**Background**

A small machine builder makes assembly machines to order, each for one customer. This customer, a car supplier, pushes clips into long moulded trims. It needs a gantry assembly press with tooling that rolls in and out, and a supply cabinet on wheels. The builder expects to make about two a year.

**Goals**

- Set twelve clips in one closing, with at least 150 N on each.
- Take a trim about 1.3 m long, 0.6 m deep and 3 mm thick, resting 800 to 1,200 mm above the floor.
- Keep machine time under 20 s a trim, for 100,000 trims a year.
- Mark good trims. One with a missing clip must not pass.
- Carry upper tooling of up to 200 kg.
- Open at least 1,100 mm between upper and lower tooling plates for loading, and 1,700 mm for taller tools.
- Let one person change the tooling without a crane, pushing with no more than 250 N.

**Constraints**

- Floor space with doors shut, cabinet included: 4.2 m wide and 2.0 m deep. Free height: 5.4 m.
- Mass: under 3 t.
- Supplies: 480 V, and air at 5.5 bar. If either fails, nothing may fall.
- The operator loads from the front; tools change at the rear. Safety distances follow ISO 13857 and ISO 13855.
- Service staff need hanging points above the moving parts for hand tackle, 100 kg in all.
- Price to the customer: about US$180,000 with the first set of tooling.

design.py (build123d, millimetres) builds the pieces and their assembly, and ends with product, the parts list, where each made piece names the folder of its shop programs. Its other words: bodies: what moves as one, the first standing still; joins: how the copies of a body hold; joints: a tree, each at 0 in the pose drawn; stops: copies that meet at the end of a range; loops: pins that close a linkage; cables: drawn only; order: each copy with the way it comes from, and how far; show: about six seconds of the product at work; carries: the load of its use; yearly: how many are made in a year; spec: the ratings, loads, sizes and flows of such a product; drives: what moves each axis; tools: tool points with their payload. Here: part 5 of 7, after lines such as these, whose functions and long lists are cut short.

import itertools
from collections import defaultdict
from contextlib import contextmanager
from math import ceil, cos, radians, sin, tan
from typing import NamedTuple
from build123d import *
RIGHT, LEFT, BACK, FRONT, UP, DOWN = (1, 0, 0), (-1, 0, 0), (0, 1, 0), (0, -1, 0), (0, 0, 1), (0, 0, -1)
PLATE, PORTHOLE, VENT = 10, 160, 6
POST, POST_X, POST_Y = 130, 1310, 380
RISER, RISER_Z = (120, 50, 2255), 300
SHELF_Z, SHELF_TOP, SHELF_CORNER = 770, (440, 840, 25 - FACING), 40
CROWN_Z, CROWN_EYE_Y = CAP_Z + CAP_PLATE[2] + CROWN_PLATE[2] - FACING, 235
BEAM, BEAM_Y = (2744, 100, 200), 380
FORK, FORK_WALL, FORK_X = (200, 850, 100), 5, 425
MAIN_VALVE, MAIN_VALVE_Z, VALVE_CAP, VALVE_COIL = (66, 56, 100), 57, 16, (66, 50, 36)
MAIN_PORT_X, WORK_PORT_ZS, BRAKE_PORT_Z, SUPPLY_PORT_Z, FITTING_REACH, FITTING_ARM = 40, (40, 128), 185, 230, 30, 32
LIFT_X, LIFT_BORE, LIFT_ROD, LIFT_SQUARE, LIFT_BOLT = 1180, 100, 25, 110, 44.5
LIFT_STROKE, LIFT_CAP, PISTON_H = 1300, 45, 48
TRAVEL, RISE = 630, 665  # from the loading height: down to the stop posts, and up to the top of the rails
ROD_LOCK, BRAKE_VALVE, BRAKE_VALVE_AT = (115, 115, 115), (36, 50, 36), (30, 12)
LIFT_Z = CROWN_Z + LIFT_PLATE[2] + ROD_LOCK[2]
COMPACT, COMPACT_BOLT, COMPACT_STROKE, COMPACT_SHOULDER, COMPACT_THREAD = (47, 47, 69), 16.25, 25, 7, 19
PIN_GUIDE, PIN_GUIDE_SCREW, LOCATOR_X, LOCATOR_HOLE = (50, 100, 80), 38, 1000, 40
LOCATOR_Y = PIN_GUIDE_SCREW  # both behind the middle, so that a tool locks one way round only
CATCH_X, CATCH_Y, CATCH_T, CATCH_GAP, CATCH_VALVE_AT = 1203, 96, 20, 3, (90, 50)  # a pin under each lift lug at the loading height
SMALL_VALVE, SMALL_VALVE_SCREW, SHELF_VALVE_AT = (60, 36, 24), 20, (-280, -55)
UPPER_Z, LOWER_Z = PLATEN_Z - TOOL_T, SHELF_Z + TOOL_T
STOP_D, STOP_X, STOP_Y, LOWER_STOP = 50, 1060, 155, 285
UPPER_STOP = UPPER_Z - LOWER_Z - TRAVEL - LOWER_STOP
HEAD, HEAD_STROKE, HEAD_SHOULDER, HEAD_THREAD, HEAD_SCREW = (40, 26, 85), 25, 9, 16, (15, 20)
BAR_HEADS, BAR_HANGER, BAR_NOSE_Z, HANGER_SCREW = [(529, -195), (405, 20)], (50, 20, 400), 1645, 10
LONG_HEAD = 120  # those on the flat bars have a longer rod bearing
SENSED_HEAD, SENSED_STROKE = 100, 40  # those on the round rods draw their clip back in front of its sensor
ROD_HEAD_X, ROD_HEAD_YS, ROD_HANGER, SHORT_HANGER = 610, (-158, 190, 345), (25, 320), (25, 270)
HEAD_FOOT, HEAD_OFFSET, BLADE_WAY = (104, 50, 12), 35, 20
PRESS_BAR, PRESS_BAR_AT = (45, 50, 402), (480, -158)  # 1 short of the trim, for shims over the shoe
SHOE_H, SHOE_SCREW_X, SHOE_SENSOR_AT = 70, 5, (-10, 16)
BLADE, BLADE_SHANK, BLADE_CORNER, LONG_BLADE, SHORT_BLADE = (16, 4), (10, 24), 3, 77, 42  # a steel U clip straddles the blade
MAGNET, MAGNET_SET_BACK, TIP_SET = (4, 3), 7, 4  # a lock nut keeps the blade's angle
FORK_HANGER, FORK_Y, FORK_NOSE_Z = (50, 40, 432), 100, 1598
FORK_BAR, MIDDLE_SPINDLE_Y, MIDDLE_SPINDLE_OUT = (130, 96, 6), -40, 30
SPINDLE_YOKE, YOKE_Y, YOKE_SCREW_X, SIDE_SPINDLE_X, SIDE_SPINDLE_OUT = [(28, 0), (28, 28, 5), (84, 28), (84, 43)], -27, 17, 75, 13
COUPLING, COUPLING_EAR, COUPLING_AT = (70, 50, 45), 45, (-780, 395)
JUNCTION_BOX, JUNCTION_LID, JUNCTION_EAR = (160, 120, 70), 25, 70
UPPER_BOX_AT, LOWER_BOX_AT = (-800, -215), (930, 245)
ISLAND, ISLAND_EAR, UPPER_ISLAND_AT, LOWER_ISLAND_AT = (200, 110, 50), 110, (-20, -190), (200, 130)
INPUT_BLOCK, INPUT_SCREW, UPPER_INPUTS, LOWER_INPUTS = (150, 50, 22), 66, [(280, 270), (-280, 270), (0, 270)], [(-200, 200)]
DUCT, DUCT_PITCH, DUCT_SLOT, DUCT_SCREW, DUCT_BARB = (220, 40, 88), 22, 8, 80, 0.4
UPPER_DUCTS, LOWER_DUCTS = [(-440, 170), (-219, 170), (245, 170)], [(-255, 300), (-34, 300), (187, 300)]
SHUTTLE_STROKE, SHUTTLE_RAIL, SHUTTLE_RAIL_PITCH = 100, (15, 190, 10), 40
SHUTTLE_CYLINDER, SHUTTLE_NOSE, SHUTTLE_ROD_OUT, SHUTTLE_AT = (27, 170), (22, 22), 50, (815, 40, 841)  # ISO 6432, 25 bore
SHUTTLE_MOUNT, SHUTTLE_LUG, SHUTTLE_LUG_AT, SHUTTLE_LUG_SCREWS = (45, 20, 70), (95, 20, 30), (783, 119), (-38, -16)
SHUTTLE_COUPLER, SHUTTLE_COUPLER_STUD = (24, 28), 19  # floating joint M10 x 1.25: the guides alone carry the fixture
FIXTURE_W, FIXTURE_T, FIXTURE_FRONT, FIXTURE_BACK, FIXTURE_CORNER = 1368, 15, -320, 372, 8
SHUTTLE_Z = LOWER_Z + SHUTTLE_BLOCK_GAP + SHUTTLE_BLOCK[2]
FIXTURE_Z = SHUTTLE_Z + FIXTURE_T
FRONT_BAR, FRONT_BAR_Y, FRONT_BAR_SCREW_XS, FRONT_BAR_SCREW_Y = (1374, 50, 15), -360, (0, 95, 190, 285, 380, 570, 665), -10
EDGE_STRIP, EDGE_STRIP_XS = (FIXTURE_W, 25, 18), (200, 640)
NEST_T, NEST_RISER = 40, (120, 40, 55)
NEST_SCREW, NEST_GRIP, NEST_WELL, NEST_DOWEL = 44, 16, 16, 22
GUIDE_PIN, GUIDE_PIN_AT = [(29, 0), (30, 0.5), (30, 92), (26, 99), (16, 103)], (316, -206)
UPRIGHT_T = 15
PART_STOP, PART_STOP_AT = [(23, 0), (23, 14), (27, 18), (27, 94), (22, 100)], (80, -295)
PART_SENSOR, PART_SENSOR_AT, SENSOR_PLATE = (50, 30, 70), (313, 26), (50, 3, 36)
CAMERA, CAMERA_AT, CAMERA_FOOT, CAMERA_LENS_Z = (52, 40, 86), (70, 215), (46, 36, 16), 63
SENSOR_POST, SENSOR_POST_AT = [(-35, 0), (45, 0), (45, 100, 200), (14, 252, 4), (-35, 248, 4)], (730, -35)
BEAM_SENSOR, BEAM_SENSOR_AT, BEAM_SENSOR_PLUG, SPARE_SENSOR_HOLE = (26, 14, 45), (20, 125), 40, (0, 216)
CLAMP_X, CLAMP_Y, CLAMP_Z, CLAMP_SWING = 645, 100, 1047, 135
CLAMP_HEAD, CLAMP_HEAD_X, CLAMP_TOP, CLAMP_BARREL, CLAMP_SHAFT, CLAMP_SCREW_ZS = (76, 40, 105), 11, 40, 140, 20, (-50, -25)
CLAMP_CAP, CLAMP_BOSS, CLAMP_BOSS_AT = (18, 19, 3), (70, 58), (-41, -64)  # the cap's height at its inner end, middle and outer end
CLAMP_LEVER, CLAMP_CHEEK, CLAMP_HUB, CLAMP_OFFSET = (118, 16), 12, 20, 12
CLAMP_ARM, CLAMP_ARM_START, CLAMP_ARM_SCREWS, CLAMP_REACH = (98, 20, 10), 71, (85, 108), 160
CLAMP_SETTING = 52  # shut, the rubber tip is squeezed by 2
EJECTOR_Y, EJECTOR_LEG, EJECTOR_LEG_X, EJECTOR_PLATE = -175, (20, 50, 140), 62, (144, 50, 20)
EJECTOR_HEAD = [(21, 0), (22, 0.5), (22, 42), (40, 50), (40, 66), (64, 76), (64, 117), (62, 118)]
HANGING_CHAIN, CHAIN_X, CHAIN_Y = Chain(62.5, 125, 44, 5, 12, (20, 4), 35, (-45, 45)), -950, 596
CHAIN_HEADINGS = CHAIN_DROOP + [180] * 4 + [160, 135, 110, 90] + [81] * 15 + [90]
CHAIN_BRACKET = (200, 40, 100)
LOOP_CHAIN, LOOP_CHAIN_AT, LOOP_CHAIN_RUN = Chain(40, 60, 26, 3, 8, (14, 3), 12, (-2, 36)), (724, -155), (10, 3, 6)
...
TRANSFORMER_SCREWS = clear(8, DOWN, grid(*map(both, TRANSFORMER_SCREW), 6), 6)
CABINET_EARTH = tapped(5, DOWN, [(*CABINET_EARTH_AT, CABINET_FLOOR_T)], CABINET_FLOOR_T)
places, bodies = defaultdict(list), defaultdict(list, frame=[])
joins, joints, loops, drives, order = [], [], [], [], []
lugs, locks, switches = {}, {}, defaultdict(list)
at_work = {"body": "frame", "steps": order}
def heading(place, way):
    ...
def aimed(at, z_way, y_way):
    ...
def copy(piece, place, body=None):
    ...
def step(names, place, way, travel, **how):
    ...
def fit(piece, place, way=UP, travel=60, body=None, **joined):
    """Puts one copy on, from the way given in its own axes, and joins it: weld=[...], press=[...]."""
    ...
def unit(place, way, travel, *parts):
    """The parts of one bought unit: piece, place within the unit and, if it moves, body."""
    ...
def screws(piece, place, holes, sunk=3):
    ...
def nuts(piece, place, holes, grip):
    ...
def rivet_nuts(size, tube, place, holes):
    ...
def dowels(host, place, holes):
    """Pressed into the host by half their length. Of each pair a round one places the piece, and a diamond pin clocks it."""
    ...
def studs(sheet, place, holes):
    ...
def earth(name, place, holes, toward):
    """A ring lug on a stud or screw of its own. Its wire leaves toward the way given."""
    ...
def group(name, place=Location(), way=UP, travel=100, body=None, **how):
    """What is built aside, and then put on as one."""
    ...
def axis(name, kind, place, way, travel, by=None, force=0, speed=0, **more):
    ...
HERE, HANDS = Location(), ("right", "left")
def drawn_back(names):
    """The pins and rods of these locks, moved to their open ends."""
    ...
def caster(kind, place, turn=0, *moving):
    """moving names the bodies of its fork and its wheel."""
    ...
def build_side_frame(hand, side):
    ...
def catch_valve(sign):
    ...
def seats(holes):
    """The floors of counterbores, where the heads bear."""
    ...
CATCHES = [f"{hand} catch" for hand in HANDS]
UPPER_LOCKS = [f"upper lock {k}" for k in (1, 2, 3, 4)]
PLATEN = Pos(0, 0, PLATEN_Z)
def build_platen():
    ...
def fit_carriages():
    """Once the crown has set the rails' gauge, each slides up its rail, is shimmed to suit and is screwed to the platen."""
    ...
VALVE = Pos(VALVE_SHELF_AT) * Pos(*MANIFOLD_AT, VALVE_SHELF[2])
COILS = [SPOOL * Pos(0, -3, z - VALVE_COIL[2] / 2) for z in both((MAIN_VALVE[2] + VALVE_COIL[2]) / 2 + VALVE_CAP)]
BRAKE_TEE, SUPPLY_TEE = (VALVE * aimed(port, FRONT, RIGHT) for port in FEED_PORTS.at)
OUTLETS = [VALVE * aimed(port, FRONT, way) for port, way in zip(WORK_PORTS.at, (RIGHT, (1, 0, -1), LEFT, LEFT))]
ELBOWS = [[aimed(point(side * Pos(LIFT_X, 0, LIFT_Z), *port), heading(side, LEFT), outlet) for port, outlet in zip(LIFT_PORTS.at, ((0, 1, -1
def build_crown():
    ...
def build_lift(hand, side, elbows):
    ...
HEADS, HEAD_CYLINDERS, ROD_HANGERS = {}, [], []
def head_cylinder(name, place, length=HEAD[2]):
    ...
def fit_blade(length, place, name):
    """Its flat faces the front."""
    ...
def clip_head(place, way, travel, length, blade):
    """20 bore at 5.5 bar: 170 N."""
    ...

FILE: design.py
def fittings(face, boxes=(), islands=(), inputs=(), ducts=()):
    """Bought fittings, screwed to a plate. face gives each one's place from its spot."""
    for piece, spots, holes in (("Junction box", boxes, JUNCTION_SCREWS), ("Valve island", islands, ISLAND_SCREWS),
                                ("Input block", inputs, INPUT_SCREWS), ("Wire duct", ducts, DUCT_SCREWS)):
        for place in map(face, spots):
            lid = [("Junction lid", Pos(0, 0, JUNCTION_BOX[2]))] * (piece == "Junction box")
            parts = unit(place, UP, 30, (piece, HERE), *lid)
            screws("Button screw M6x16", place, holes)
            if piece == "Wire duct":
                fit("Duct cover", place * Pos(0, 0, DUCT[2]), travel=30, snap=parts)


def build_upper_tool():
    plate = Pos(0, 0, UPPER_Z)
    with group("upper tool", way=DOWN, travel=200, body="platen", aside=drawn_back(UPPER_LOCKS)):
        dowels(fit("Upper tool plate", plate), plate, UPPER_STUD_DOWELS)
        screws("Cap screw M10x20", plate, SPARE_STUD_THREAD)  # it plugs the place of a middle stud
        for piece, spots in (("Inner key", INNER_KEY_SPOTS), ("Outer key", OUTER_KEY_SPOTS)):
            for spot in spots:
                fit(piece, PLATEN * spot)
                screws("Cap screw M8x35", PLATEN * spot, KEY_HOLES)
        for spot in STUD_SPOTS:
            fit("Lock stud", PLATEN * spot)
        screws("Cap screw M10x30", plate, UPPER_STUD_SCREWS)
        fittings(lambda p: plate * Pos(*p) * FLIP, [UPPER_BOX_AT], [UPPER_ISLAND_AT], UPPER_INPUTS, UPPER_DUCTS)
        coupling = plate * Pos(*COUPLING_AT) * FLIP
        unit(coupling, UP, 60, ("Tool socket", HERE), ("Tool plug", HERE))  # the plug unlatches and stays with the platen
        screws("Button screw M6x16", coupling, COUPLING_SCREWS)
        fit("Chain bracket", plate * CHAIN_BRACKET_SPOT * Pos(0, 0, -CHAIN_BRACKET[2]), DOWN)
        screws("Cap screw M8x30", plate, seats(UPPER_CHAIN_SCREWS))
        for k, spot in enumerate(BAR_SPOTS, 1):
            with group(f"bar head {k}", way=DOWN, travel=500):
                end = plate * spot * Pos(0, 0, -BAR_HANGER[2])
                dowels(fit("Bar hanger", end), end, BAR_DOWELS)
                nose = spot * Pos(0, -(HEAD[1] + BAR_HANGER[1]) / 2, BAR_NOSE_Z)
                clip_head(nose, FRONT, 60, LONG_HEAD, SHORT_BLADE)
                screws("Cap screw M5x40", nose, HEAD_CROSS_HOLES)
        for hand, spot in zip(HANDS, PRESS_SPOTS):
            with group(f"{hand} hold-down", way=DOWN, travel=500):
                end = plate * spot * Pos(0, 0, -PRESS_BAR[2])
                fit("Press bar", end)
                shoe = end * Pos(0, 0, -SHOE_H)
                fit("Press shoe", shoe, DOWN)
                screws("Cap screw M6x30", shoe, SHOE_SCREWS, SHOE_H)
                fit("Shoe sensor", Pos(0, -NEST_T / 2) * facing(point(shoe, SHOE_SENSOR_AT[0], 0, SHOE_SENSOR_AT[1]), FRONT))
        with group("fork", way=DOWN, travel=550):
            end = plate * FORK_SPOT * Pos(0, 0, -FORK_HANGER[2])
            dowels(fit("Fork hanger", end), end, FORK_DOWELS)
            noses = [spot * Rot(0, 0, 90) for spot in pair(FORK_HEAD_X, FORK_Y, FORK_NOSE_Z)]
            for hand, nose in zip(HANDS, noses):
                with group(f"{hand} fork cylinder", nose, FRONT):
                    parts = head_cylinder("fork", nose)
                screws("Cap screw M5x35", nose, HEAD_CROSS_HOLES)
            drop = HEAD_SHOULDER + TIP_SET + FORK_BAR[2]
            bar = FORK_SPOT * Pos(0, 0, FORK_NOSE_Z - drop)
            with group("fork bar", way=DOWN, travel=110, body="fork"):
                fit("Fork bar", bar)
                fit("Spindle yoke", bar * Pos(0, YOKE_Y, FORK_BAR[2]))
                screws("Cap screw M5x20", bar, YOKE_SCREWS)
                unit(bar * Pos(0, MIDDLE_SPINDLE_Y, -MIDDLE_SPINDLE_OUT), DOWN, 130, ("Long spindle", HERE), ("Long spindle tip", HERE))
                fit("Nut M6", bar * Pos(0, MIDDLE_SPINDLE_Y, FORK_BAR[2]))
                for x in both(SIDE_SPINDLE_X):
                    unit(bar * Pos(x, YOKE_Y, -SIDE_SPINDLE_OUT), DOWN, 130, ("Long spindle", HERE), ("Long spindle tip", HERE))
                    fit("Nut M6", bar * Pos(x, YOKE_Y, FORK_BAR[2] + YOKE_H))
            for nose in noses:
                fit_blade(SHORT_BLADE, nose * Pos(0, 0, -drop), "fork")
            axis("fork", "slide", noses[1], DOWN, HEAD_STROKE, parts, 340, 150)
        screws("Cap screw M6x30", plate, seats(UPPER_BAR_SCREWS))
        for k, spot in enumerate(ROD_SPOTS, 1):
            with group(f"rod head {k}", way=DOWN, travel=500):
                hanger, size = ("Rod hanger", ROD_HANGER) if k <= 2 else ("Short hanger", SHORT_HANGER)
                foot = plate * spot * Pos(0, 0, -size[1] - HEAD_FOOT[2])
                seat, end = fit("Head foot", foot), foot * Pos(0, 0, HEAD_FOOT[2])
                dowels(seat, foot, FOOT_DOWELS)
                clip_head(foot * HEAD_ON_FOOT, UP, 120, SENSED_HEAD, LONG_BLADE)
                screws("Cap screw M5x20", foot, FOOT_HEAD_SCREWS)
                fit("Sensor finger", foot * FINGER_ON_FOOT, DOWN)
                screws("Cap screw M6x25", foot, FOOT_FINGER_SCREWS)
                ROD_HANGERS.append(fit(hanger, end, travel=110))
                dowels(ROD_HANGERS[-1], end, rod_dowels(size[1], DOWN))
                screws("Cap screw M8x25", foot, FOOT_ROD_SCREW)
                fit("Clip sensor", foot * FINGER_ON_FOOT * mouths(FINGER_HOLES[1])[0])
        screws("Cap screw M10x30", plate, seats(UPPER_ROD_SCREWS))
        for spot in STOP_SPOTS:
            fit("Upper stop post", plate * spot * Pos(0, 0, -UPPER_STOP), DOWN)
        screws("Cap screw M12x35", plate, seats(UPPER_STOP_SCREWS))


HAND_VALVE = aimed((CART_X + CART_POST[0] / 2 + PANEL_T, *HAND_VALVE_AT), RIGHT, UP)
CART_REGULATOR = HAND_VALVE * Pos(0, 0, -PANEL_T) * Rot(0, 180, 0)

def build_cart():
    posts, rails = [], defaultdict(list)
    walls = [(Rot(0, 0, 90 * k), *[("Cart long rail", CART_Y), ("Cart short rail", CART_X)][k % 2]) for k in range(4)]
    for k, (spot, (turn, piece, out)) in enumerate(zip(LEG_SPOTS, walls)):
        posts.append(fit("Cart post", spot * Pos(0, 0, CART_Z), travel=500, weld=rails[k - 1]))
        for z, over in zip(CART_RAIL_ZS, (HERE, Rot(0, 180, 0))):
            rails[k].append(fit(piece, turn * Pos(0, -out - CART_RAIL_OUT, z) * over, FRONT, 80, weld=posts[k:] + posts[:k == 3]))
    for post, spot in zip(posts, LEG_SPOTS):
        fit("Caster plate", spot * Pos(0, 0, CASTER_H), DOWN, weld=[post])
    for k, side in zip((0, 2), SIDES):
        for x in both(POCKET_X):
            fit("Fork pocket", side * Pos(x, (POCKET_L - CART_POST[1]) / 2 - CART_Y, CART_Z - FORK[2] / 2), DOWN, weld=rails[k][:1])
        fit("Spring bridge", side * Pos(SPRING_X, 0, SPRING_Z - SPRING_SEAT[2] - SPRING_BRIDGE[2]), weld=[rails[0][1], rails[2][1]])
    for piece, holes in (("Cart long rail", LONG_RAIL_HOLES), ("Cart short rail", SHORT_RAIL_HOLES)):
        for k, place in enumerate(places[piece], 1):
            rivet_nuts(6, f"{piece}-{k}", place, holes)
    for spot in SPRING_SPOTS:
        fit("Spring seat", spot * Pos(0, 0, SPRING_Z - SPRING_SEAT[2]))
        fit("Air spring", spot * Pos(0, 0, SPRING_Z))
        screws("Cap screw M8x45", spot * Pos(0, 0, SPRING_Z - SPRING_SEAT[2] - SPRING_BRIDGE[2]), SPRING_BRIDGE_HOLES)
    for k, (spot, turn) in enumerate(zip(LEG_SPOTS, CASTER_TURNS), 1):
        caster("Urethane" if spot.position.X < 0 else "Phenolic", Pos(point(spot, 0, 0, CASTER_H)), turn, f"swivel {k}", f"wheel {k}")
        fit("Cart leg", spot * Pos(0, 0, LEG_Z), travel=150)
        fit("Leg pin", spot * Pos(0, 0, CART_Z) * mouths(LEG_PIN_HOLE)[0] * FLIP, DOWN, 80)
        screws("Button screw M10x85", spot * Pos(0, 0, CART_Z), LEG_PIN_HOLE)
        nuts("Lock nut M10", spot * Pos(0, 0, CART_Z), LEG_PIN_HOLE, CART_POST[1])
        stop = spot * Pos(0, -(LEG[1] + LEG_STOP[1]) / 2, LEG_STOP_Z)
        fit("Leg stop", stop, FRONT)
        screws("Button screw M6x16", stop, LEG_STOP_HOLES)


def close_cart():
    for k in range(4):
        piece, out, holes = [("Cart front panel", CART_Y, FRONT_PANEL_HOLES), ("Cart end panel", CART_X, END_PANEL_SCREWS)][k % 2]
        panel = Rot(0, 0, 90 * k) * Pos(0, -out - CART_POST[0] / 2, PANEL_Z)
        if k == 1:
            with group("valve panel", way=RIGHT):
                fit(piece, panel)
                fit("Hand valve", HAND_VALVE)
                fit("Cart regulator", CART_REGULATOR)
                screws("Cap screw M5x60", HAND_VALVE, SMALL_VALVE_SCREWS)
                nuts("Lock nut M5", HAND_VALVE, SMALL_VALVE_SCREWS, 2 * SMALL_VALVE[2] + PANEL_T)
        else:
            fit(piece, panel, FRONT)
        screws("Button screw M6x16", panel, holes)


def build_fixture():
    plate, top = Pos(0, 0, SHUTTLE_Z), Pos(0, 0, FIXTURE_Z)
    with group("fixture", travel=350, body="shuttle"):
        seat = fit("Fixture plate", plate)
        fittings(lambda p: top * Pos(*p), inputs=LOWER_INPUTS, ducts=LOWER_DUCTS)
        dowels(seat, plate, FIXTURE_DOWELS)
        for piece, spots in NESTS.items():
            for spot in spots:
                place = top * spot
                if piece in RAISED_NESTS:
                    dowels(fit("Nest riser", place, travel=250), place, RISER_DOWELS)
                    place *= Pos(0, 0, NEST_RISER[2])
                fit(piece, place, travel=250)
                screws("Cap screw M8x85" if piece in RAISED_NESTS else "Cap screw M8x30", place, clear(8, DOWN, match(SIDES[:1], NEST_HOLES[piece][0], NEST_GRIP), NEST_GRIP), 70)
        for piece, spots in (("Anvil", ANVIL_SPOTS), ("Guide pin", pair(*GUIDE_PIN_AT)), ("Clamp stand", STAND_SPOTS)):
            for spot in spots:
                fit(piece, top * spot, travel=250)
        screws("Cap screw M8x35", plate, FIXTURE_POST_SCREWS)
        for spot in pair(*PART_SENSOR_AT):
            unit(top * Pos(spot.position), UP, 60, ("Part sensor", HERE), ("Part sensor plate", Pos(0, -(PART_SENSOR[1] + SENSOR_PLATE[1]) / 2)))
        for piece, spot in (("Part stop", Pos(*PART_STOP_AT)), ("Loop bracket", LOOP_BRACKET_SPOT), ("Shuttle lug", Pos(*SHUTTLE_LUG_AT)), *grid(["Sensor post"], pair(*SENSOR_POST_AT))):
            fit(piece, top * spot)
        fit("Shuttle floating joint", top * Pos(*SHUTTLE_LUG_AT) * mouths(SHUTTLE_LUG_HOLES[1])[0])
        camera = Pos(0, 0, CAMERA_FOOT[2])
        unit(top * Pos(*CAMERA_AT), UP, 60, ("Camera", camera), ("Camera foot", HERE), ("Camera lens", camera * facing((0, -CAMERA[1] / 2, CAMERA_LENS_Z), FRONT)))
        screws("Cap screw M6x25", plate, FIXTURE_SENSOR_SCREWS)
        for spot in pair(*SENSOR_POST_AT):
            sensor = Pos(0, -(UPRIGHT_T + BEAM_SENSOR[1]) / 2) * top * spot * Pos(BEAM_SENSOR_AT[0], 0, BEAM_SENSOR_AT[1])
            fit("Beam sensor", sensor, RIGHT)
            screws("Cap screw M5x25", Pos(sensor.position), BEAM_SENSOR_SCREWS)
        strip = plate * Pos(0, FIXTURE_FRONT - EDGE_STRIP[1] / 2)
        fit("Edge strip", strip, FRONT)
        screws("Flat screw M6x35", strip, EDGE_STRIP_HOLES)
        for hand, body, stand in zip(HANDS, pair(CLAMP_X, CLAMP_Y, CLAMP_Z), STAND_SPOTS):
            build_clamp(hand, body, top * stand)
    at_work["body"] = "shuttle"
    screws("Cap screw M3x12", plate, seats(FIXTURE_SCREWS), 8)
    at_work["body"] = "cart"


def build_clamp(hand, body, stand):
    name, lever = f"{hand} clamp", body * Rot(0, CLAMP_SWING - 180, 0)
    with group(name, travel=300):
        parts = unit(HERE, UP, 60, ("Clamp body", body), ("Clamp lever", lever, name), ("Clamp cover", body * Pos(CLAMP_HEAD_X, 0, CLAMP_TOP)),
                     ("Clamp boss cap", body * facing((CLAMP_BOSS_AT[0], 0, CLAMP_BOSS_AT[1]), LEFT)))
        axis(name, "hinge", lever, FRONT, CLAMP_SWING, parts[:2], 20, 180)
        at_work["body"] = name
        fit("Clamp arm", lever * Pos(CLAMP_ARM_X, 0, -CLAMP_OFFSET))
        screws("Cap screw M6x25", lever, CLAMP_LEVER_SCREWS)
        unit(lever * Pos(CLAMP_REACH, 0, CLAMP_SETTING) * FLIP, DOWN, 60, ("Spindle", HERE), ("Spindle tip", HERE))
        fit("Nut M6", lever * Pos(CLAMP_REACH, 0, -CLAMP_OFFSET) * FLIP)
    screws("Cap screw M6x30", stand, CLAMP_STAND_SCREWS)


def build_shuttle():
    """25 bore at 5.5 bar: 270 N back, and 225 N forward against the brass stops, where the heads work."""
    top, cylinder = Pos(0, 0, LOWER_Z), aimed(SHUTTLE_AT, BACK, DOWN)
    for rail, carriage in zip(SHUTTLE_RAIL_SPOTS, SHUTTLE_SPOTS):
        fit("Shuttle rail", top * rail)
        screws("Cap screw M3x12", top * rail, seats(SHUTTLE_RAIL_HOLES), 5)
        at_work["steps"].append({"put": [copy("Shuttle carriage", top * carriage, "shuttle")], "path": [(0, SHUTTLE_RAIL[1], 0), (0, 0, 350)]})
    axis("shuttle", "slide", cylinder, UP, SHUTTLE_STROKE, ["Shuttle cylinder-1", "Shuttle rod-1"], 225, 150)
    build_fixture()
    bar = top * Pos(0, FRONT_BAR_Y)
    fit("Front bar", bar, FRONT)
    screws("Button screw M6x30", bar, FRONT_BAR_SCREWS)
    for spot in WEAR_BLOCK_SPOTS:
        place = bar * spot * Pos(0, 0, FRONT_BAR[2])
        fit("Wear block", place)
        screws("Flat screw M6x40", place, WEAR_BLOCK_HOLES)
        screws("Cap screw M10x12", place, WEAR_BLOCK_THREAD)
    with group("shuttle cylinder", cylinder, DOWN, 500):
        unit(cylinder, UP, 60, ("Shuttle cylinder", HERE), ("Shuttle rod", HERE, "shuttle"))
        fit("Shuttle rod nut", cylinder * Pos(0, 0, SHUTTLE_LUG_AT[1] - SHUTTLE_LUG[1] / 2 - SHUTTLE_COUPLER[1] - SHUTTLE_AT[1]) * FLIP, DOWN, body="shuttle")


def build_marker():
    """25 bore at 5.5 bar: 270 N."""
    top, tray_ = Pos(0, 0, LOWER_Z), Pos(0, 0, TRAY_Z)
    for spot in REAR_ARM_SPOTS:
        fit("Rear arm", top * spot)
        screws("Cap screw M8x25", top * spot, seats(REAR_ARM_SCREWS), 10)
        fit("Chain post", Pos(spot.position.X, TRAY_POST_Y, ARM_Z))
        screws("Cap screw M8x30", top * spot, ARM_POST_SCREW)
    slide = Pos(MARKER_X, MARKER_Y, SLIDE_Z)
    post = slide * Pos(0, (MARKER_SLIDE[1] + UPRIGHT_T) / 2)
    with group("marker", travel=300):
        parts = unit(HERE, UP, 60, ("Marker cylinder", MARKER_SPOT * Pos(0, 0, ARM_Z)), ("Marker slide", slide, "marker"))
        axis("marker", "slide", slide, LEFT, MARKER_STROKE, parts, 270, 500)
        at_work["body"] = "marker"
        fit("Marker post", post, BACK)
        fit("Marker", post * Pos(0, -UPRIGHT_T / 2, MARKER_Z - SLIDE_Z), FRONT)
        screws("Cap screw M6x25", post, MARKER_POST_SCREWS)
    for spot in REAR_ARM_SPOTS[1:]:
        screws("Cap screw M6x25", top * spot, ARM_FOOT_SCREWS)
    with group("chain tray", way=BACK, travel=300):
        fit("Chain tray", tray_)
        fit("Chain anchor", tray_ * ANCHOR_SPOT * Pos(0, 0, PLATE))
        screws("Cap screw M6x20", tray_, ANCHOR_SCREWS)
    screws("Flat screw M8x30", tray_, TRAY_SCREWS)


def build_lower_tool():
    plate, top = Pos(0, 0, SHELF_Z), Pos(0, 0, LOWER_Z)
    ejector = plate * Pos(0, EJECTOR_Y, -EJECTOR_LEG[2] - EJECTOR_PLATE[2])
    with group("lower tool", travel=300):
        seat = fit("Lower tool plate", plate)
        for bush, x in zip(("Slotted bush", "Locator bush"), both(LOCATOR_X)):
            fit(bush, plate * Pos(x, LOCATOR_Y), DOWN, press=[seat])
        fit("Ejector bush", plate * Pos(0, EJECTOR_Y), DOWN, press=[seat])
        for hand, spot in zip(HANDS, DOCK_SPOTS):
            with group(f"{hand} dock stop", way=BACK):
                fit("Dock lug", plate * spot)
                nut = plate * spot * mouths(BUFFER_THREAD)[0]  # the buffer is set with the locating pins shot, and locked
                fit("Thin nut M10", nut)
                fit("Dock buffer", nut * Pos(0, 0, BUFFER_THREAD.d / 2))
            screws("Cap screw M10x50", plate * spot, DOCK_SCREWS)
        for spot in STOP_SPOTS:
            post = fit("Lower stop post", top * spot)
            fit("Post cone", top * spot * Pos(0, 0, LOWER_STOP), press=[post])
        screws("Cap screw M12x35", plate, seats(LOWER_STOP_SCREWS))
        fit("Chain stand", top * CHAIN_STAND_SPOT)
        screws("Cap screw M8x30", plate, seats(LOWER_STAND_SCREWS))
        fit("Chain saddle", top * SADDLE_SPOT * Pos(0, 0, STAND_H))
        screws("Cap screw M6x25", top * SADDLE_SPOT * Pos(0, 0, STAND_H), SADDLE_SCREWS)
        fit("Shuttle mount", top * SHUTTLE_MOUNT_SPOT)
        screws("Cap screw M6x30", plate, seats(LOWER_MOUNT_SCREWS))
        for spot in EJECTOR_LEG_SPOTS:
            fit("Ejector leg", plate * spot * Pos(0, 0, -EJECTOR_LEG[2]), DOWN)
        screws("Flat screw M6x40", plate, LOWER_EJECTOR_SCREWS)
        with group("ejector", way=DOWN, travel=160):
            fit("Ejector plate", ejector)
            shoulder = Pos(0, 0, COMPACT_SHOULDER)
            parts = unit(ejector, DOWN, 60, ("Compact cylinder", HERE), ("Compact rod", shoulder, "ejector"))
            screws("Cap screw M5x80", ejector, COMPACT_SCREWS)
            fit("Ejector head", ejector * shoulder, body="ejector")
            crown = ejector * shoulder * Pos(0, 0, EJECTOR_HEAD[-1][1])
            fit("Threaded rod M8x30", crown * Pos(0, 0, 14), body="ejector")
            axis("ejector", "slide", ejector, UP, COMPACT_STROKE, parts, 440, 100)
        screws("Cap screw M6x35", ejector, EJECTOR_PLATE_SCREWS)
    screws("Flat screw M12x45", plate, LOWER_LEG_SCREWS)
    screws("Flat screw M8x40", plate, LOWER_SPRING_SCREWS)
    build_marker()
    build_shuttle()
    fit("Ejector rod", crown, travel=160, body="ejector")
    fittings(lambda p: top * Pos(*p) * HALF_TURN, boxes=[LOWER_BOX_AT])
    fittings(lambda p: plate * Pos(*p) * FLIP, islands=[LOWER_ISLAND_AT])


def link_bodies(name, links, moving, hinged):
    """The links that ever bend are bodies of their own. The others stay straight, and go with their end of the chain"""
    return ["cart" if k < hinged.start else f"{name} {k + 1}" if k in hinged else moving for k in range(len(links))]


LINK_BODIES = link_bodies("link", LINKS, "platen", range(1, len(LINKS) - 1))
LOOP_BODIES = link_bodies("loop link", LOOP_LINKS, "shuttle", range(1, len(LOOP_LINKS) - 1))
REAR_BODIES = link_bodies("rear link", REAR_LINKS, "marker", range(REAR_CHAIN_RUN[1], sum(REAR_CHAIN_RUN[1:]) + ceil(MARKER_STROKE / 2 / REAR_CHAIN.pitch)))


def fit_chain(kind, chain, links, carriers, headings, first=HERE):
    """Each link's cheeks are sprung over the next one's pins. first turns the fixed end link to its seat."""
    names = []
    for k, (link, body) in enumerate(zip([links[0] * first, *links[1:]], carriers)):
        end = k in (0, len(links) - 1)
        at_work["body"] = body
        names.append(copy(f"{kind} end" if end else f"{kind} link", link))
        order.append({"put": names[-1:], "in_place": "opened"})
        if end:
            screws("Button screw M6x20", link, end_screws(chain), 60)
        pin = {"at": point(link), "axis": heading(links[0], RIGHT)}
        if k and body == carriers[k - 1]:
            joins.append([*names[-2:], "linked"])
        elif body == carriers[-1]:
            loops.append({"between": carriers[k - 1:k + 1], **pin})
        elif k:
            bent = headings[k] - headings[k - 1]
            joints.append({"name": body, "type": "hinge", "on": carriers[k - 1], "moves": body, **pin, "range": [limit - bent for limit in chain.bend], "limp": True})
    at_work["body"] = "frame"


def build_guard(hand, side):
    face = side * Pos(POST_X + (POST + GUARD_STILE[0]) / 2, 0, GUARD_Z)
    with group(f"{hand} guard", side, RIGHT):
        stiles = [fit("Guard stile", face * Pos(0, GUARD_STILE_Y))]
        rails = [fit("Guard rail", face * Pos(0, 0, z), FRONT, weld=stiles) for z in (0, GUARD_STILE[2] - GUARD_RAIL_H)]
        stiles.append(fit("Guard stile", face * Pos(0, -GUARD_STILE_Y) * HALF_TURN, BACK, weld=rails))
        fit("Guard mesh", face * Pos(-GUARD_STILE[0] / 2, 0, GUARD_STILE[2] / 2), LEFT, weld=stiles)
    heights = GUARD_SCREW_ZS + (AIR_STRAP_Z,) * (hand == "left")
    screws("Button screw M8x20", side, clear(8, LEFT, grid(STRAP_X, both(POST_Y), heights), GUARD_STILE[0]))


def handed(holes, sign):
    return holes._replace(along=(sign * holes.along[0], *holes.along[1:]), at=[(sign * x, y, z) for x, y, z in holes.at])


def wing_place(sign):
    return Pos(sign * WING_X, -WING_Y, WING_Z) * Rot(WING_LEAN, 0, 0)


BUTTON_SHELF_PLACE = wing_place(1) * Pos(-WING_FLANGE / 2, 0, BUTTON_Z) * Rot(-WING_LEAN, 0, 0) * Pos(-Vector(point(BUTTON_TAB_PLACE, 0, BUTTON_TAB_HOLE, BUTTON_SHELF[2])))
BUTTONS = BUTTON_SHELF_PLACE * Pos(BUTTON_SHELF_X, BUTTON_BOX_Y)
REAR_STOP = HALF_TURN * wing_place(-1) * aimed((WING_FLANGE / 2, 0, BUTTON_Z), FRONT, DOWN)


def build_wing(end, side, hand, sign):
    wing = side * wing_place(sign)
    stile = side * Pos(sign * WING_STILE_X, -WING_STILE_Y, WING_STILE_Z) * (FLIP if sign > 0 else HALF_TURN)
    rivet_nuts(6, fit("Wing stile", stile, BACK), stile, WING_STILE_SEATS)
    screws("Cap screw M8x12", stile, WING_STILE_BOLTS, WING_STILE[1])
    with group(f"{end} {hand} wing", side, (sign, 0, 0), 200):
        fit(f"{hand.title()} wing", wing)
        if (end, hand) == ("front", "left"):
            pad = wing * Pos(WING_FLANGE / 2, -BUTTON_PAD[1] / 2, BUTTON_Z - BUTTON_PAD[2] / 2)
            fit("Button pad", pad, FRONT)
            screws("Flat screw M6x30", pad, BUTTON_PAD_HOLES)
            nuts("Lock nut M6", pad, BUTTON_PAD_HOLES, BUTTON_PAD[1] + WING_T)
        if (end, hand) == ("front", "right"):
            fit("Button shelf", BUTTON_SHELF_PLACE, FRONT)
            screws("Button screw M6x16", BUTTON_SHELF_PLACE, BUTTON_TAB_HOLES)
            nuts("Lock nut M6", BUTTON_SHELF_PLACE, BUTTON_TAB_HOLES, BUTTON_SHELF[2] + WING_T)
        if (end, hand) == ("rear", "left"):
            fit("Stop box", REAR_STOP)
            screws("Button screw M6x12", REAR_STOP * Pos(0, 0, -WING_T), STOP_BOX_THREADS)
        for mouth in mouths(handed(CURTAIN_SCREWS, sign)):
            fit("Curtain spacer", wing * mouth * Pos(0, 0, -WING_T) * FLIP, travel=100)
        curtain = wing * Pos(-sign * CURTAIN_AT[0], *CURTAIN_AT[1:]) * SIDES[sign < 0]
        unit(curtain, LEFT, 60, ("Curtain housing", HERE), ("Curtain window", Pos(1 - CURTAIN[0] / 2, 0)),
             ("Curtain cap", Pos(0, 0, -CURTAIN_CAP)), ("Curtain cap", Pos(0, 0, CURTAIN[2])))
        screws("Button screw M6x50", wing, handed(CURTAIN_SCREWS, sign))
    screws("Button screw M6x16", wing, handed(WING_SCREWS, sign))


def panel_button(piece, place, grip):
    fit(piece, place)
    fit("Button nut", place * Pos(0, 0, -grip) * FLIP)


def build_buttons():
    lid = BUTTONS * Pos(0, 0, BUTTON_BOX[2])
    fit("Button box", BUTTONS, FRONT, 130)
    screws("Button screw M6x12", BUTTON_SHELF_PLACE, BUTTON_SHELF_HOLES)
    with group("button lid", travel=45):
        fit("Button lid", lid)
        for piece, x in zip(("Start button", "Stop button"), both(BUTTON_X)):
            panel_button(piece, lid * Pos(x, 0, BUTTON_LID), BUTTON_LID)
    lid = REAR_STOP * Pos(0, 0, STOP_BOX[2])
    with group("stop lid", lid, travel=45):
        fit("Stop lid", lid)
        panel_button("Stop button", lid * Pos(0, 0, BUTTON_LID), BUTTON_LID)


STRAP_X = POST_X + POST / 2 + GUARD_STILE[0]
ENCLOSURES = [spot * Plane.YZ.location for spot in pair(STRAP_X + STRAP[0], BOX_Y, sum(STRAP_ZS) / 2)]
MODULES = {"Controller": (160, 100, 85), "Safety relay": (45, 100, 115), "Network switch": (40, 110, 85), "Terminal row": (260, 55, 48),
           "Breaker": (36, 85, 70), "Power supply": (85, 125, 125), "Circuit protector": (45, 90, 115)}
DIN_ROWS = {"right": ([("Controller", -55), ("Safety relay", 55), ("Network switch", 110)], [("Terminal row", 0)]),
            "left": ([("Breaker", -90), ("Breaker", -50), ("Circuit protector", 0), ("Power supply", 75)], [("Terminal row", 0)]),
            "supply": ([("Breaker", -30), ("Breaker", 30)], [("Terminal row", 0)])}
AIR_UNIT = Pos(STRAP_X + STRAP[0] + AIR_UNIT_OUT, BOX_Y, AIR_STRAP_Z - AIR_UNIT_DROP)


def strap(hand, z):
    place = Pos(0, 0, z) * Rot(0, 180 * (hand == "left"), 0) * Pos(STRAP_X + STRAP[0] / 2, 0, -STRAP[2] / 2)
    fit("Strap", place, RIGHT)
    screws("Flat screw M8x30", place, STRAP_SCREWS)


def fill_rail(place, row):
    rail = fit("DIN rail", place)
    for mouth in mouths(DIN_SCREWS):
        fit("Nut M5", place * mouth)
    for piece, x in row:
        fit(piece, place * Pos(x, 0, DIN_H), snap=[rail])

def frame_window(face, wall):
    """The collar round a window and the cover's lugs, welded to the wall's outer face."""
    halves = []
    for side in SIDES:
        halves.append(fit("Window collar", face * side, weld=[wall, *halves]))
    for x, y in grid(both(DOOR[0] / 2 - BOX_T - DOOR_LUG[0] / 2), both(DOOR_SCREW_Y)):
        fit("Cover lug", face * Pos(x, y), weld=[wall])


def fit_panel(name, panel):
    with group(f"{name} back panel", panel, travel=250):
        sheet = fit("Back panel", panel)
        studs(sheet, panel, PANEL_STUDS)
        studs(sheet, panel, PANEL_EARTH)
        earth(f"{name} panel", panel, PANEL_EARTH, BACK)
        for y, row in zip(DIN_YS, DIN_ROWS[name]):
            fill_rail(panel * Pos(0, y, BACK_PANEL[2]), row)
    screws("Cap screw M8x12", panel, BACK_PANEL_SCREWS)


def fit_cover(name, face):
    cover = face * Pos(0, 0, DOOR_GAP + DOOR[2]) * FLIP
    with group(f"{name} cover", cover, DOWN):
        sheet = fit("Enclosure cover", cover)
        studs(sheet, cover, COVER_EARTH)
        fit("Cover gasket", cover * Pos(0, 0, BOX_T), glue=[sheet])
        earth(f"{name} cover", cover, COVER_EARTH, FRONT)
    for holes in DOOR_HOLES:
        screws("Button screw M5x10", cover, holes)


def build_enclosure(hand, box):
    face, door, latch = Pos(0, 0, BOX[2] + BOX_T), f"{hand} door", f"{hand} door latch"
    for z in STRAP_ZS:
        strap(hand, z)
    shell, *leaf = unit(box, UP, 100, ("Enclosure", HERE), ("Enclosure door", face, door), ("Door latch", face * Pos(LATCH_X, 0), latch),
                        ("Door gasket", face * Pos(0, 0, DOOR_FACE - BOX_T) * FLIP, door))
    axis(door, "hinge", box * face * Pos(HINGE_AT[0], HINGE_Y, HINGE_AT[1]), FRONT, DOOR_SWING, after={latch: LATCH_TURN}, holds_by=[leaf[1], shell])
    axis(latch, "hinge", box * face * Pos(LATCH_X, 0, DOOR_FACE / 2), UP, LATCH_TURN, on=door, holds_by=[leaf[1], leaf[0]])
    shut = len(order)
    screws("Button screw M8x10", box, BOX_BACK_HOLES)
    earth(f"{hand} shell", box, SHELL_EARTH, BACK)
    for k, mouth in enumerate(mouths(GLAND_HOLES)):
        fit("Blanking plug" if k in SPARE_GLANDS[hand] else "Gland", box * mouth)
    nuts("Gland nut", box, GLAND_HOLES, BOX_FLOOR_T)
    panel_button("Reset button" if hand == "right" else "Main switch", box * mouths(BOX_SIDE_HOLES[0])[0], BOX_T)
    port = box * aimed((-BOX[0] / 2, *PORT_AT), LEFT, UP)
    fit("Service port", port)
    screws("Button screw M4x12", port, PORT_SCREWS)
    nuts("Lock nut M4", port, PORT_SCREWS, PORT_SCREWS.depth + BOX_T)
    fit_panel(hand, box * Pos(0, 0, BOX_T + PANEL_SPACER[1]))
    for inside in order[shut:]:  # the door stands open for these
        if "put" in inside:
            inside["aside"] = dict.fromkeys(leaf, heading(box, (-BOX[0], 0, DOOR_FACE)))
    at_work["body"] = door
    earth(door, box * face, DOOR_EARTH, BACK)
    at_work["body"] = "frame"


def build_air_unit():
    strap("right", AIR_STRAP_Z)
    unit(AIR_UNIT, RIGHT, 250, ("Air unit", HERE), *zip(("Lock-out knob", "Regulator knob"), AIR_KNOBS),
         ("Dump coil", Pos(DUMP_PILOT_X, DUMP_Y, AIR_TOP + DUMP_PILOT[2]) * HALF_TURN), *[("Filter bowl", Pos(0, y, -AIR_TOP)) for y in (REGULATOR_Y, FILTER_Y)],
         *[(piece, aimed((GAUGE_OUT + x, REGULATOR_Y, 0), RIGHT, FRONT)) for piece, x in (("Air gauge", 0), ("Gauge bezel", AIR_GAUGE[1]))])
    joins.append(["Gauge bezel-1", "Air gauge-1", "crimp"])
    screws("Button screw M8x16", AIR_UNIT, AIR_UNIT_SCREWS)
    elbow = AIR_UNIT * aimed(AIR_PORTS[0].at[0], FRONT, UP)
    fit("Outlet elbow", elbow)
    for port in (elbow * mouths(AIR_ELBOW_PORT)[0], AIR_UNIT * mouths(AIR_PORTS[1])[0]):
        fit("Hose ferrule", port)


CABINET_FLOOR = Pos(*CABINET_AT, CART_Z + CART_RAIL + CABINET_FLOOR_T)
CABINET_TOP = CABINET_FLOOR * Pos(0, 0, CABINET_H)
CABINET_REAR = CABINET_FLOOR * aimed((0, 0, CABINET[2] / 2), BACK, UP)
CABINET_PANEL, CABINET_DOOR = (CABINET_REAR * Pos(0, 0, y) for y in (PANEL_BAR_Y + PANEL_BAR[2], CABINET[1] / 2))


def build_cabinet():
    foot = Pos(*CABINET_AT)
    with group("supply cabinet", way=BACK, travel=1100):
        tubes = []
        for k in range(4):
            place = foot * Rot(0, 0, 90 * k) * Pos(-CART_RAIL / 2, (CART_RAIL - DOLLY) / 2, CART_Z + CART_RAIL / 2)
            tubes.append(fit("Dolly tube", place, weld=tubes[-1:] + tubes[:k == 3]))
        corners = [foot * Rot(0, 0, 90 * k) * Pos(-DOLLY_CASTER, -DOLLY_CASTER, CASTER_H) for k in range(4)]
        for tube, corner in zip(tubes, corners):
            fit("Caster plate", corner, DOWN, weld=[tube])
        floor = fit("Cabinet floor", CABINET_FLOOR * Pos(0, 0, -CABINET_FLOOR_T), weld=tubes)
        rear, front = (CABINET_FLOOR * side * Pos(0, CABINET[1] / 2, CABINET[2] / 2) * Rot(90, 0, 0) for side in SIDES)
        back = fit("Cabinet back", rear, DOWN, 300, weld=[floor])
        for z in both(BACK_PANEL_SCREW[1]):
            fit("Panel bar", CABINET_REAR * Pos(0, z, PANEL_BAR_Y), DOWN, 300, weld=[back])
        half = fit("Cabinet half", front, DOWN, 300, weld=[floor, back])
        frame_window(CABINET_DOOR, back)
        for mouth in mouths(HOLE_PLUG_HOLES):
            fit("Hole plug", front * mouth, snap=[half])
        for corner in corners:
            caster("Cabinet", Pos(corner.position))
        panel_button("Isolator", rear * mouths(ISOLATOR_HOLE)[0], BOX_T)
        earth("cabinet", CABINET_FLOOR * Pos(0, 0, -CABINET_FLOOR_T), CABINET_EARTH, BACK)
        fit("Transformer", CABINET_FLOOR, travel=800)
        screws("Cap screw M8x25", CABINET_FLOOR, TRANSFORMER_SCREWS)
        nuts("Lock nut M8", CABINET_FLOOR, TRANSFORMER_SCREWS, TRANSFORMER_SCREWS.depth + CABINET_FLOOR_T)
        fit_panel("supply", CABINET_PANEL)  # it stands between the door and the transformer
        fit_cover("supply", CABINET_DOOR)
        with group("cabinet lid"):
            lid = fit("Cabinet lid", CABINET_TOP * FLIP)
            studs(lid, CABINET_TOP * FLIP, LID_EARTH)
            fit("Lid gasket", CABINET_TOP * FLIP * Pos(0, 0, BOX_T), glue=[lid])
            earth("cabinet lid", CABINET_TOP * FLIP, LID_EARTH, FRONT)
            for x, y in CABINET_GLANDS:
                fit("Gland", CABINET_TOP * Pos(x, y))
                fit("Gland nut", CABINET_TOP * Pos(x, y, -BOX_T) * FLIP)
        for holes in CABINET_LID_SCREWS:
            screws("Tapping screw 4.2x9.5", CABINET_TOP * FLIP, holes)


def build_machine():
    for hand, side in zip(HANDS, SIDES):
        build_side_frame(hand, side)
    build_platen()
    build_crown()
    fit_carriages()
    lifts = [build_lift(*lift) for lift in zip(HANDS, SIDES, ELBOWS)]
    # It runs from the cylinders' top caps to the stop posts, which meet 5 before the end of the lower cushions.
    caught = dict.fromkeys(CATCHES, COMPACT_STROKE)
    # Between strokes it waits on the catches at the loading height; it goes to the top for tool changes and tall tools.
    axis("platen", "slide", PLATEN, DOWN, None, range=[-RISE, TRAVEL], after=caught)
    drives.append({"joint": "platen", "by": lifts[0], "rated": 8100, "peak": 8100, "speed": 200, "brake": True})
    joints.insert(0, joints.pop())
    build_upper_tool()
    lower_locks = [f"{hand} lower lock" for hand in HANDS]
    with group("tool cart", way=BACK, travel=1200, body="cart", aside=drawn_back(lower_locks)):
        build_cart()
        build_lower_tool()
        close_cart()
    # At 2 bar the air springs lift with 5.3 to 8.7 kN: more than both tools weigh, less than the press and the lower tool together or the castors' rating.
    axis("cart", "slide", Pos(0, 0, SHELF_Z), BACK, CART_RUN, comes_out=True, lifts_off=True, holds_by=["Locating pin-2", "Locator bush-2"],
         after={**caught, "platen": CART_RUN_PLATEN, **dict.fromkeys(lower_locks, COMPACT_STROKE)})
    joints.insert(1, joints.pop())
    fit_chain("Chain", HANGING_CHAIN, LINKS, LINK_BODIES, CHAIN_HEADINGS)
    fit_chain("Loop chain", LOOP_CHAIN, LOOP_LINKS, LOOP_BODIES, rolled(*LOOP_CHAIN_RUN), Rot(0, 180, 0))
    fit_chain("Rear chain", REAR_CHAIN, REAR_LINKS, REAR_BODIES, rolled(*REAR_CHAIN_RUN))
    for hand, side, box in zip(HANDS, SIDES, ENCLOSURES):
        build_guard(hand, side)
        build_enclosure(hand, box)
    build_air_unit()
    for (end, side), (hand, sign) in grid(list(zip(("front", "rear"), SIDES)), list(zip(HANDS, (1, -1)))):
        build_wing(end, side, hand, sign)
    build_buttons()
    build_cabinet()


build_machine()


# ---------------------------------------------------------------- cables and hoses
# Supply rails
#   480 V 6 A: mains plug, black cord, lockable isolator, first cabinet breaker, transformer.
#   120 V 6 A: transformer, second cabinet breaker, grey cord and its spare, main switch and breakers in the left enclosure.
#   Earth: a core in each cord, and a green wire from the terminals to every shell, cover, panel and side frame.
#   24 V 10 A: power supply and circuit protector in the left enclosure, grey link cable, right enclosure. About 5 A are drawn.
#     The protector's channels: controller and network 2 A, safety relay and curtains 2 A, sensors 2 A, valves 3 A.
#   24 V 3 A, safe: the safety relay's 6 A outputs feed every valve. A stop button or a curtain opens them: the dump valve vents, and the rod locks grip.
#     They close again only when the reset button, outside the curtains, is pressed and let go.
#   Air at 5.5 bar: coupler, filter, regulator, lock-out valve and dump valve, then the black hose up to the crown.
# Drivers and inputs
#   Lift cylinders: main valve, two controller outputs, yellow crown lead; its spool switch and their six reed switches return in it.
#   Rod locks: a quick-exhaust valve on each, on a safe output of its own, and a lock switch that the safety relay checks; yellow leads.
#   Platen catches: a spring-return valve and two switches each, green leads from the left enclosure. They are drawn only for a stroke.
#   Both stop buttons and each pair of curtains: two inputs each of the safety relay, yellow leads. Reset button: its monitored reset input.
#   Start button and pressure switch: controller inputs. Dump valve: a safe output, black lead.
#   Lower locks: a bistable valve each, two outputs, black leads; drawn pins stay down while the cart passes the curtain.
#   Their switches and the seat switches: the input block in each shelf. No stroke starts unless the tool is home, down and locked.
#   Upper locks and their switches, two to a port: lock valve and input block on the platen, fed ahead of the tool plug. Without power or air they stay shot.
#   Ten heads and the fork: upper valve island, on the fieldbus in the black platen cable, through the tool plug.
#   Reed switches and clip sensors of the heads: three input blocks on the upper tool.
#   Clamps, ejector, shuttle and marker traverse: lower valve island, on the grey fieldbus cable in the hanging chain; the clamps' hoses run in the loop chain.
#     On both islands, each valve's two exhaust throttles set its cylinder's speed, out and back.
#   Marker, and the switches of shuttle and traverse: the lower junction box; the marker's lead and air run in the rear chain.
#   Part sensors, beam sensors, camera and clamp switches: the input block on the fixture, on the yellow lead in the loop chain.
#   Air springs of the cart: any shop air line, on the plug of the blue coiled hose; then the hand valve and the 2 bar regulator.
cables = []
BLACK_HOSE, YELLOW_HOSE, GREEN_HOSE, BLUE_HOSE = "black rubber", "#e2c51c plastic", "#1f6b3a plastic", "#2a7fd4 plastic"
LIME_HOSE, SKY_HOSE, GREY_CORD, EARTH_WIRE = "#4f9a2e plastic", "#62bfdc plastic", "#a9b3bf plastic", "green plastic"


def lay(d, finish, *way, bend=0):
    """A cable along these corners, each rounded. A body's name holds for the corners that follow it."""
    body, corners = "frame", []
    for item in way:
        if isinstance(item, str):
            body = item
        else:
            corners.append((body, Vector(item)))
    legs = [b - a for (_, a), (_, b) in itertools.pairwise(corners)]
    wanted = [0, *[(bend or 5 * d) * tan(radians(a.get_angle(b)) / 2) for a, b in itertools.pairwise(legs)], 0]
    share = [min(1, leg.length / max(a + b, 1)) for leg, (a, b) in zip(legs, itertools.pairwise(wanted))]
    stops = [(*corners[0], legs[0])]
    for k, (body, corner) in enumerate(corners[1:-1]):
        cut = wanted[k + 1] * min(share[k:k + 2])
        stops += [(body, corner - legs[k].normalized() * cut, legs[k]), (body, corner + legs[k + 1].normalized() * cut, legs[k + 1])]
    stops.append((*corners[-1], legs[-1]))
    stops = stops[:1] + [b for a, b in itertools.pairwise(stops) if (b[1] - a[1]).length > 0.5]
    cables.append({"d": d, "finish": finish, "through": [[body, point(HERE, *at), point(HERE, *run.normalized())] for body, at, run in stops]})


def on(place, *corners):
    return [point(place, *corner) for corner in corners]


def coil(place, r, turns, pitch):
    """The corners of a square spiral about the place's z, which round off into coils."""
    return [point(place * Rot(0, 0, 90 * k), r, -r, k * pitch / 4) for k in range(round(4 * turns))]


def out_of(fitting, arm=1, run=50):
    return on(fitting, (0, arm * FITTING_ARM, FITTING_REACH), (0, arm * (FITTING_ARM + run), FITTING_REACH))


def from_terminals(box, gland, drop=75):
    """From an enclosure's terminal row down through a gland."""
    (x, z), row, floor = GLANDS[gland], DIN_YS[1] - MODULES["Terminal row"][1] / 2, -BOX[1] / 2
    way = 0.6 * x + 0.4 * (z - 130)
    return on(box, (way, row, 38), (way, row - 35, 38), *[(x, floor + y, z) for y in (60, 0, -30, -30 - drop)])


def into_box(box, entry, run=50):
    """Through a junction box's gland to its terminals."""
    mouth = [m for entries in JUNCTION_ENTRIES for m in mouths(entries)][entry]
    return on(box * mouth, (0, 0, run), (0, 0, -60 if entry else -65))


def into_port(inputs, port, run=45):
    x, y, z = INPUT_PORTS[port]
    return on(inputs, (x, y, z + 10 + run), (x, y, z + 10))


def from_valve(island, valve, row, run=30):
    return on(island, *[(ISLAND_PORT_XS[valve], 20 * row, ISLAND[2] + 10 + z) for z in (0, run)])


def hang(piece, at, way=UP, body=None, travel=300):
    step([copy(piece, facing(at, way), body)], HERE, UP, travel)


def tie(piece, place, body=None, around=()):
    name = copy(piece, place, body)
    order.append({"put": [name], "in_place": "tied"})
    joins.extend([name, other, "tie"] for other in around)


def tie_near(piece, *spots):
    """Round the cable laid last, where it comes nearest to each spot, with the head hanging down."""
    for spot in spots:
        body, at, way = min(cables[-1]["through"], key=lambda stop: (Vector(stop[1]) - Vector(spot)).length)
        tie(piece, aimed(at, way, Vector(way).cross(Vector(DOWN))), body)


def tie_place(at, run):
    return aimed(at, Vector(run) * -run[0], BACK)


def bundled(line, ties):
    """A line's corners at its own place in a bundle, straight through each tie."""
    return [corner for at, run in ties for corner in on(tie_place(at, run), *grid(*line[1:], [-run[0] * z for z in both(0, TIE_RUN)]))]


def lock_hoses(name, run):
    """Into both fittings of a lock cylinder."""
    return [on(locks[name], (run, 0, z), (COMPACT[0] / 2 + 16, 0, z)) for z in (-10, 10 - COMPACT[2])]


OUTSIDE_X, CROWN_RUN_Z = STRAP_X + 24, CROWN_Z + 60
HOSE_LOW, HOSE_HIGH, SLEEVE_Z = (POST_X + RISER[0] / 2 + TIE_FOOT, -465), (POST_X + POST / 2 + TIE_FOOT, -422), 1805  # up the riser, then up the post
HOSE_TIES = [(*HOSE_LOW, z) for z in (1420, 1680)] + [(*HOSE_HIGH, z) for z in range(1980, 3100, 260)]
# Each tie's place, and the way that its bundle runs there, away from the valve.
LIFT_TIES = {1: [((595, 278, 3284), (1, -0.05, -0.1)), ((778, 255, 3262), (1, -0.22, -0.1))],
             -1: [((-748, 255, 3246), (-1, -0.25, -0.05)), ((-997, 130, 3338), (-1, -0.8, 0.95))]}
LIFT_SWAGS = {1: [*LIFT_TIES[1], ((935, 195, 3255), (1, -0.6, 0.1)), ((1030, 110, 3296), (1, -1, 0.9))],
              -1: [LIFT_TIES[-1][0], ((-890, 204, 3262), (-1, -0.55, 0.4)), LIFT_TIES[-1][1]]}
SUPPLY_TIES, TIE_RUN = [((623, 160, 3385), (1, 0, -0.7)), ((796, 160, 3305), (1, 0, -0.2))], 35
BEHIND_BEAM = BEAM_Y + BEAM[1] / 2 + 15
RUNNER_Z, RUNNER_TIE_YS, HANGER_TIE_ZS = 223, (110, -150, -395), (1835, 1890)


def along_supply(name):
    """Over the crown's right tie tube, and down its swag to the side frame."""
    _, up, back = line = SUPPLY_BUNDLE[name]
    return [(400, 230 + back, 3474 + up), (535 + up / 2, 165 + back, 3474 + up), *bundled(line, SUPPLY_TIES), (1100, 160 + back, CROWN_RUN_Z + 4 + 1.5 * up)]


def into_coil(y):
    return on(VALVE * COILS[1], (-20, y, VALVE_COIL[2]), (-20, y, VALVE_COIL[2] + 50))


def pipe_crown():
    outlet, inlet = places["Hose ferrule"]
    end = (1240, 160, CROWN_RUN_Z)

    def up_the_post(dx):
        bulge = [(HOSE_LOW[0] + 1.25 * dx, HOSE_LOW[1], SLEEVE_Z + z) for z in both(19, 55)]
        ties = [(x + dx, y, z) for x, y, z in [(*HOSE_LOW, 1340), *HOSE_TIES[:2], (*HOSE_HIGH, 1940), *HOSE_TIES[2:], (*HOSE_HIGH, 3240)]]
        return ties[:3] + bulge + ties[3:]

    lay(AIR_HOSE, BLACK_HOSE, *on(outlet, (0, 0, 30), (0, 0, 115)), (1452, HOSE_LOW[1] - 6, 1120), *up_the_post(4), (OUTSIDE_X, *end[1:]), end, bend=85)
    for z, way in zip(both(19), (UP, DOWN)):
        hang("Hose sleeve", (HOSE_LOW[0] + 5, HOSE_LOW[1], SLEEVE_Z + z), way)
    hang("Hose sleeve", end, LEFT)
    for at in HOSE_TIES:
        fit("Hose tie", Pos(at), RIGHT, 300, glue=["Riser-2" if at[:2] == HOSE_LOW else "Post-2"])
    lay(20, YELLOW_HOSE, *out_of(SUPPLY_TEE, run=220), *along_supply("main hose"), end, bend=300)
    lay(7, YELLOW_HOSE, *from_terminals(ENCLOSURES[0], 0, 45), (HOSE_LOW[0] - 13, HOSE_LOW[1], 1040), *up_the_post(-13), (OUTSIDE_X - 17, 135, 3335),
        *along_supply("valve lead")[::-1], *into_coil(-10)[::-1], bend=300)
    for spot in SUPPLY_TIES:
        tie("Supply tie", tie_place(*spot))
    coupler = (1437, -380, 260)
    lay(AIR_HOSE, BLACK_HOSE, *on(inlet, (0, 0, 30), (0, 0, 190)), (1450, 230, 210), (1430, -120, 210), (1420, -120, 660), (1437, -380, 660), coupler, bend=110)
    hang("Air coupler", coupler)
    for sign, hand, side, (low, top), outlets in zip((1, -1), HANDS, SIDES, ELBOWS, (OUTLETS[:2], OUTLETS[2:])):
        def sag(name):
            _, up, back = line = LIFT_BUNDLE[name]
            return [(sign * 300, 240 + back, 3312 + up), (sign * 500, 275 + back, 3286 + 8 * sign + up), *bundled(line, LIFT_SWAGS[sign])]

        lay(16, GREEN_HOSE, *out_of(outlets[0], run=100), *sag("rod side"), *out_of(low, run=25)[::-1], bend=250)
        lay(16, YELLOW_HOSE, *out_of(outlets[1], run=85 - 20 * sign), *sag("cap side"), (sign * 1060, 50, 3480), *out_of(top, run=LIFT_STROKE - 175)[::-1], bend=250)
        brake = side * Pos(LIFT_X - ROD_LOCK[0] / 2 - BRAKE_VALVE[0], BRAKE_VALVE_AT[0], LIFT_Z - ROD_LOCK[2] + BRAKE_VALVE_AT[1] + BRAKE_VALVE[2] / 2)
        across = on(VALVE, (20, -85, 120), (-70, -85, 55)) if sign < 0 else on(VALVE, (165, -45, 150), (200, -45, 50))
        lay(6, BLUE_HOSE, *out_of(BRAKE_TEE, sign, 25), *across, *sag("brake hose"), *on(brake, (-30, 12 * sign, 0), (0, 12 * sign, 0)), bend=250)
        lay(4, YELLOW_HOSE, *into_coil(3 * sign), *on(VALVE, (57 + 3 * sign, -112, 280), (57 + 3 * sign, -82, 52), (sign * 130, -72, 50)), *sag("brake lead"),
            *on(brake, (-30, -12 * sign, 0), (0, -12 * sign, 0)), bend=250)
        for spot in LIFT_TIES[sign]:
            tie("Cable tie", tie_place(*spot))
        for k, switch in enumerate(switches[f"{hand} lift"]):
            over = [(sign * x, BEHIND_BEAM + 20 + 4 * k, z) for x, z in ((1135, 3530), (1100, 3400), (260, 3400), (200, 3560))]
            lay(4, YELLOW_HOSE, *on(switch, (-6, 0, 18), (-16, 0, 18), (-16, -45, 18)), point(side, LIFT_X - 70, -73, 3560), (sign * (LIFT_X - 70), 90, 3560), (sign * 1200, 200, 3560), *over, *into_coil(10)[::-1])


def pipe_catches():
    for sign, hand in zip((1, -1), HANDS):
        name, valve = f"{hand} catch", catch_valve(sign)
        for k, fitting in enumerate(lock_hoses(name, CATCH_VALVE_AT[0])):
            lay(6, BLACK_HOSE, *on(valve, *[(5 - 10 * k, 0, z) for z in (SMALL_VALVE[2], 90 + 49 * k)]), *fitting, bend=20)
        for k, switch in enumerate(switches[name]):
            lay(4, YELLOW_HOSE, *on(switch, (-3, 0, 0), (-3, 0, 25 * k - 50)), *on(valve, (10 * k - 5, -42 * sign, 174), (10 * k - 5, -42 * sign, 12), (10 * k - 5, -sign * SMALL_VALVE[1] / 2, 12)), bend=15)

        def over_cross_tube(dy):
            return [(sign * x, 290 + dy, z) for x, z in ((OUTSIDE_X, 2725), (1238, 2725), (1238, 2520), (1350, 2470), (1350, 2340))]

        rise = (-OUTSIDE_X, 435 + 5 * sign)
        if sign > 0:
            hose = [*along_supply("catch hose"), (1190, 195, 3335), (OUTSIDE_X, 281, 3320)]
            lead = [(*rise, 3332), (-250, rise[1], 3332), (-120, rise[1], 3560), (200, 340, 3560), *along_supply("catch lead"), (1190, 209, 3335), (OUTSIDE_X, 299, 3320)]
        else:
            hose, lead = [(-250, 300, 3485), (-330, BEHIND_BEAM, 3485), *grid((-420, -OUTSIDE_X), BEHIND_BEAM, 3350), (-OUTSIDE_X, 281, 3320)], [(*rise, 2725)]
        lay(6, BLUE_HOSE, *out_of(SUPPLY_TEE * Pos(0, 0, FITTING_REACH), sign, 150), *hose, *over_cross_tube(-9), *on(valve, (119, 0, 12), (55, 0, 12)), bend=60)
        lay(7, GREEN_HOSE, *from_terminals(ENCLOSURES[1], 10 + (sign < 0), 90), (*rise, 995), *lead, *over_cross_tube(9),
            *on(valve, (119, -60 * sign, 40), (15, -60 * sign, 12), (15, -sign * SMALL_VALVE[1] / 2, 12)), bend=60)
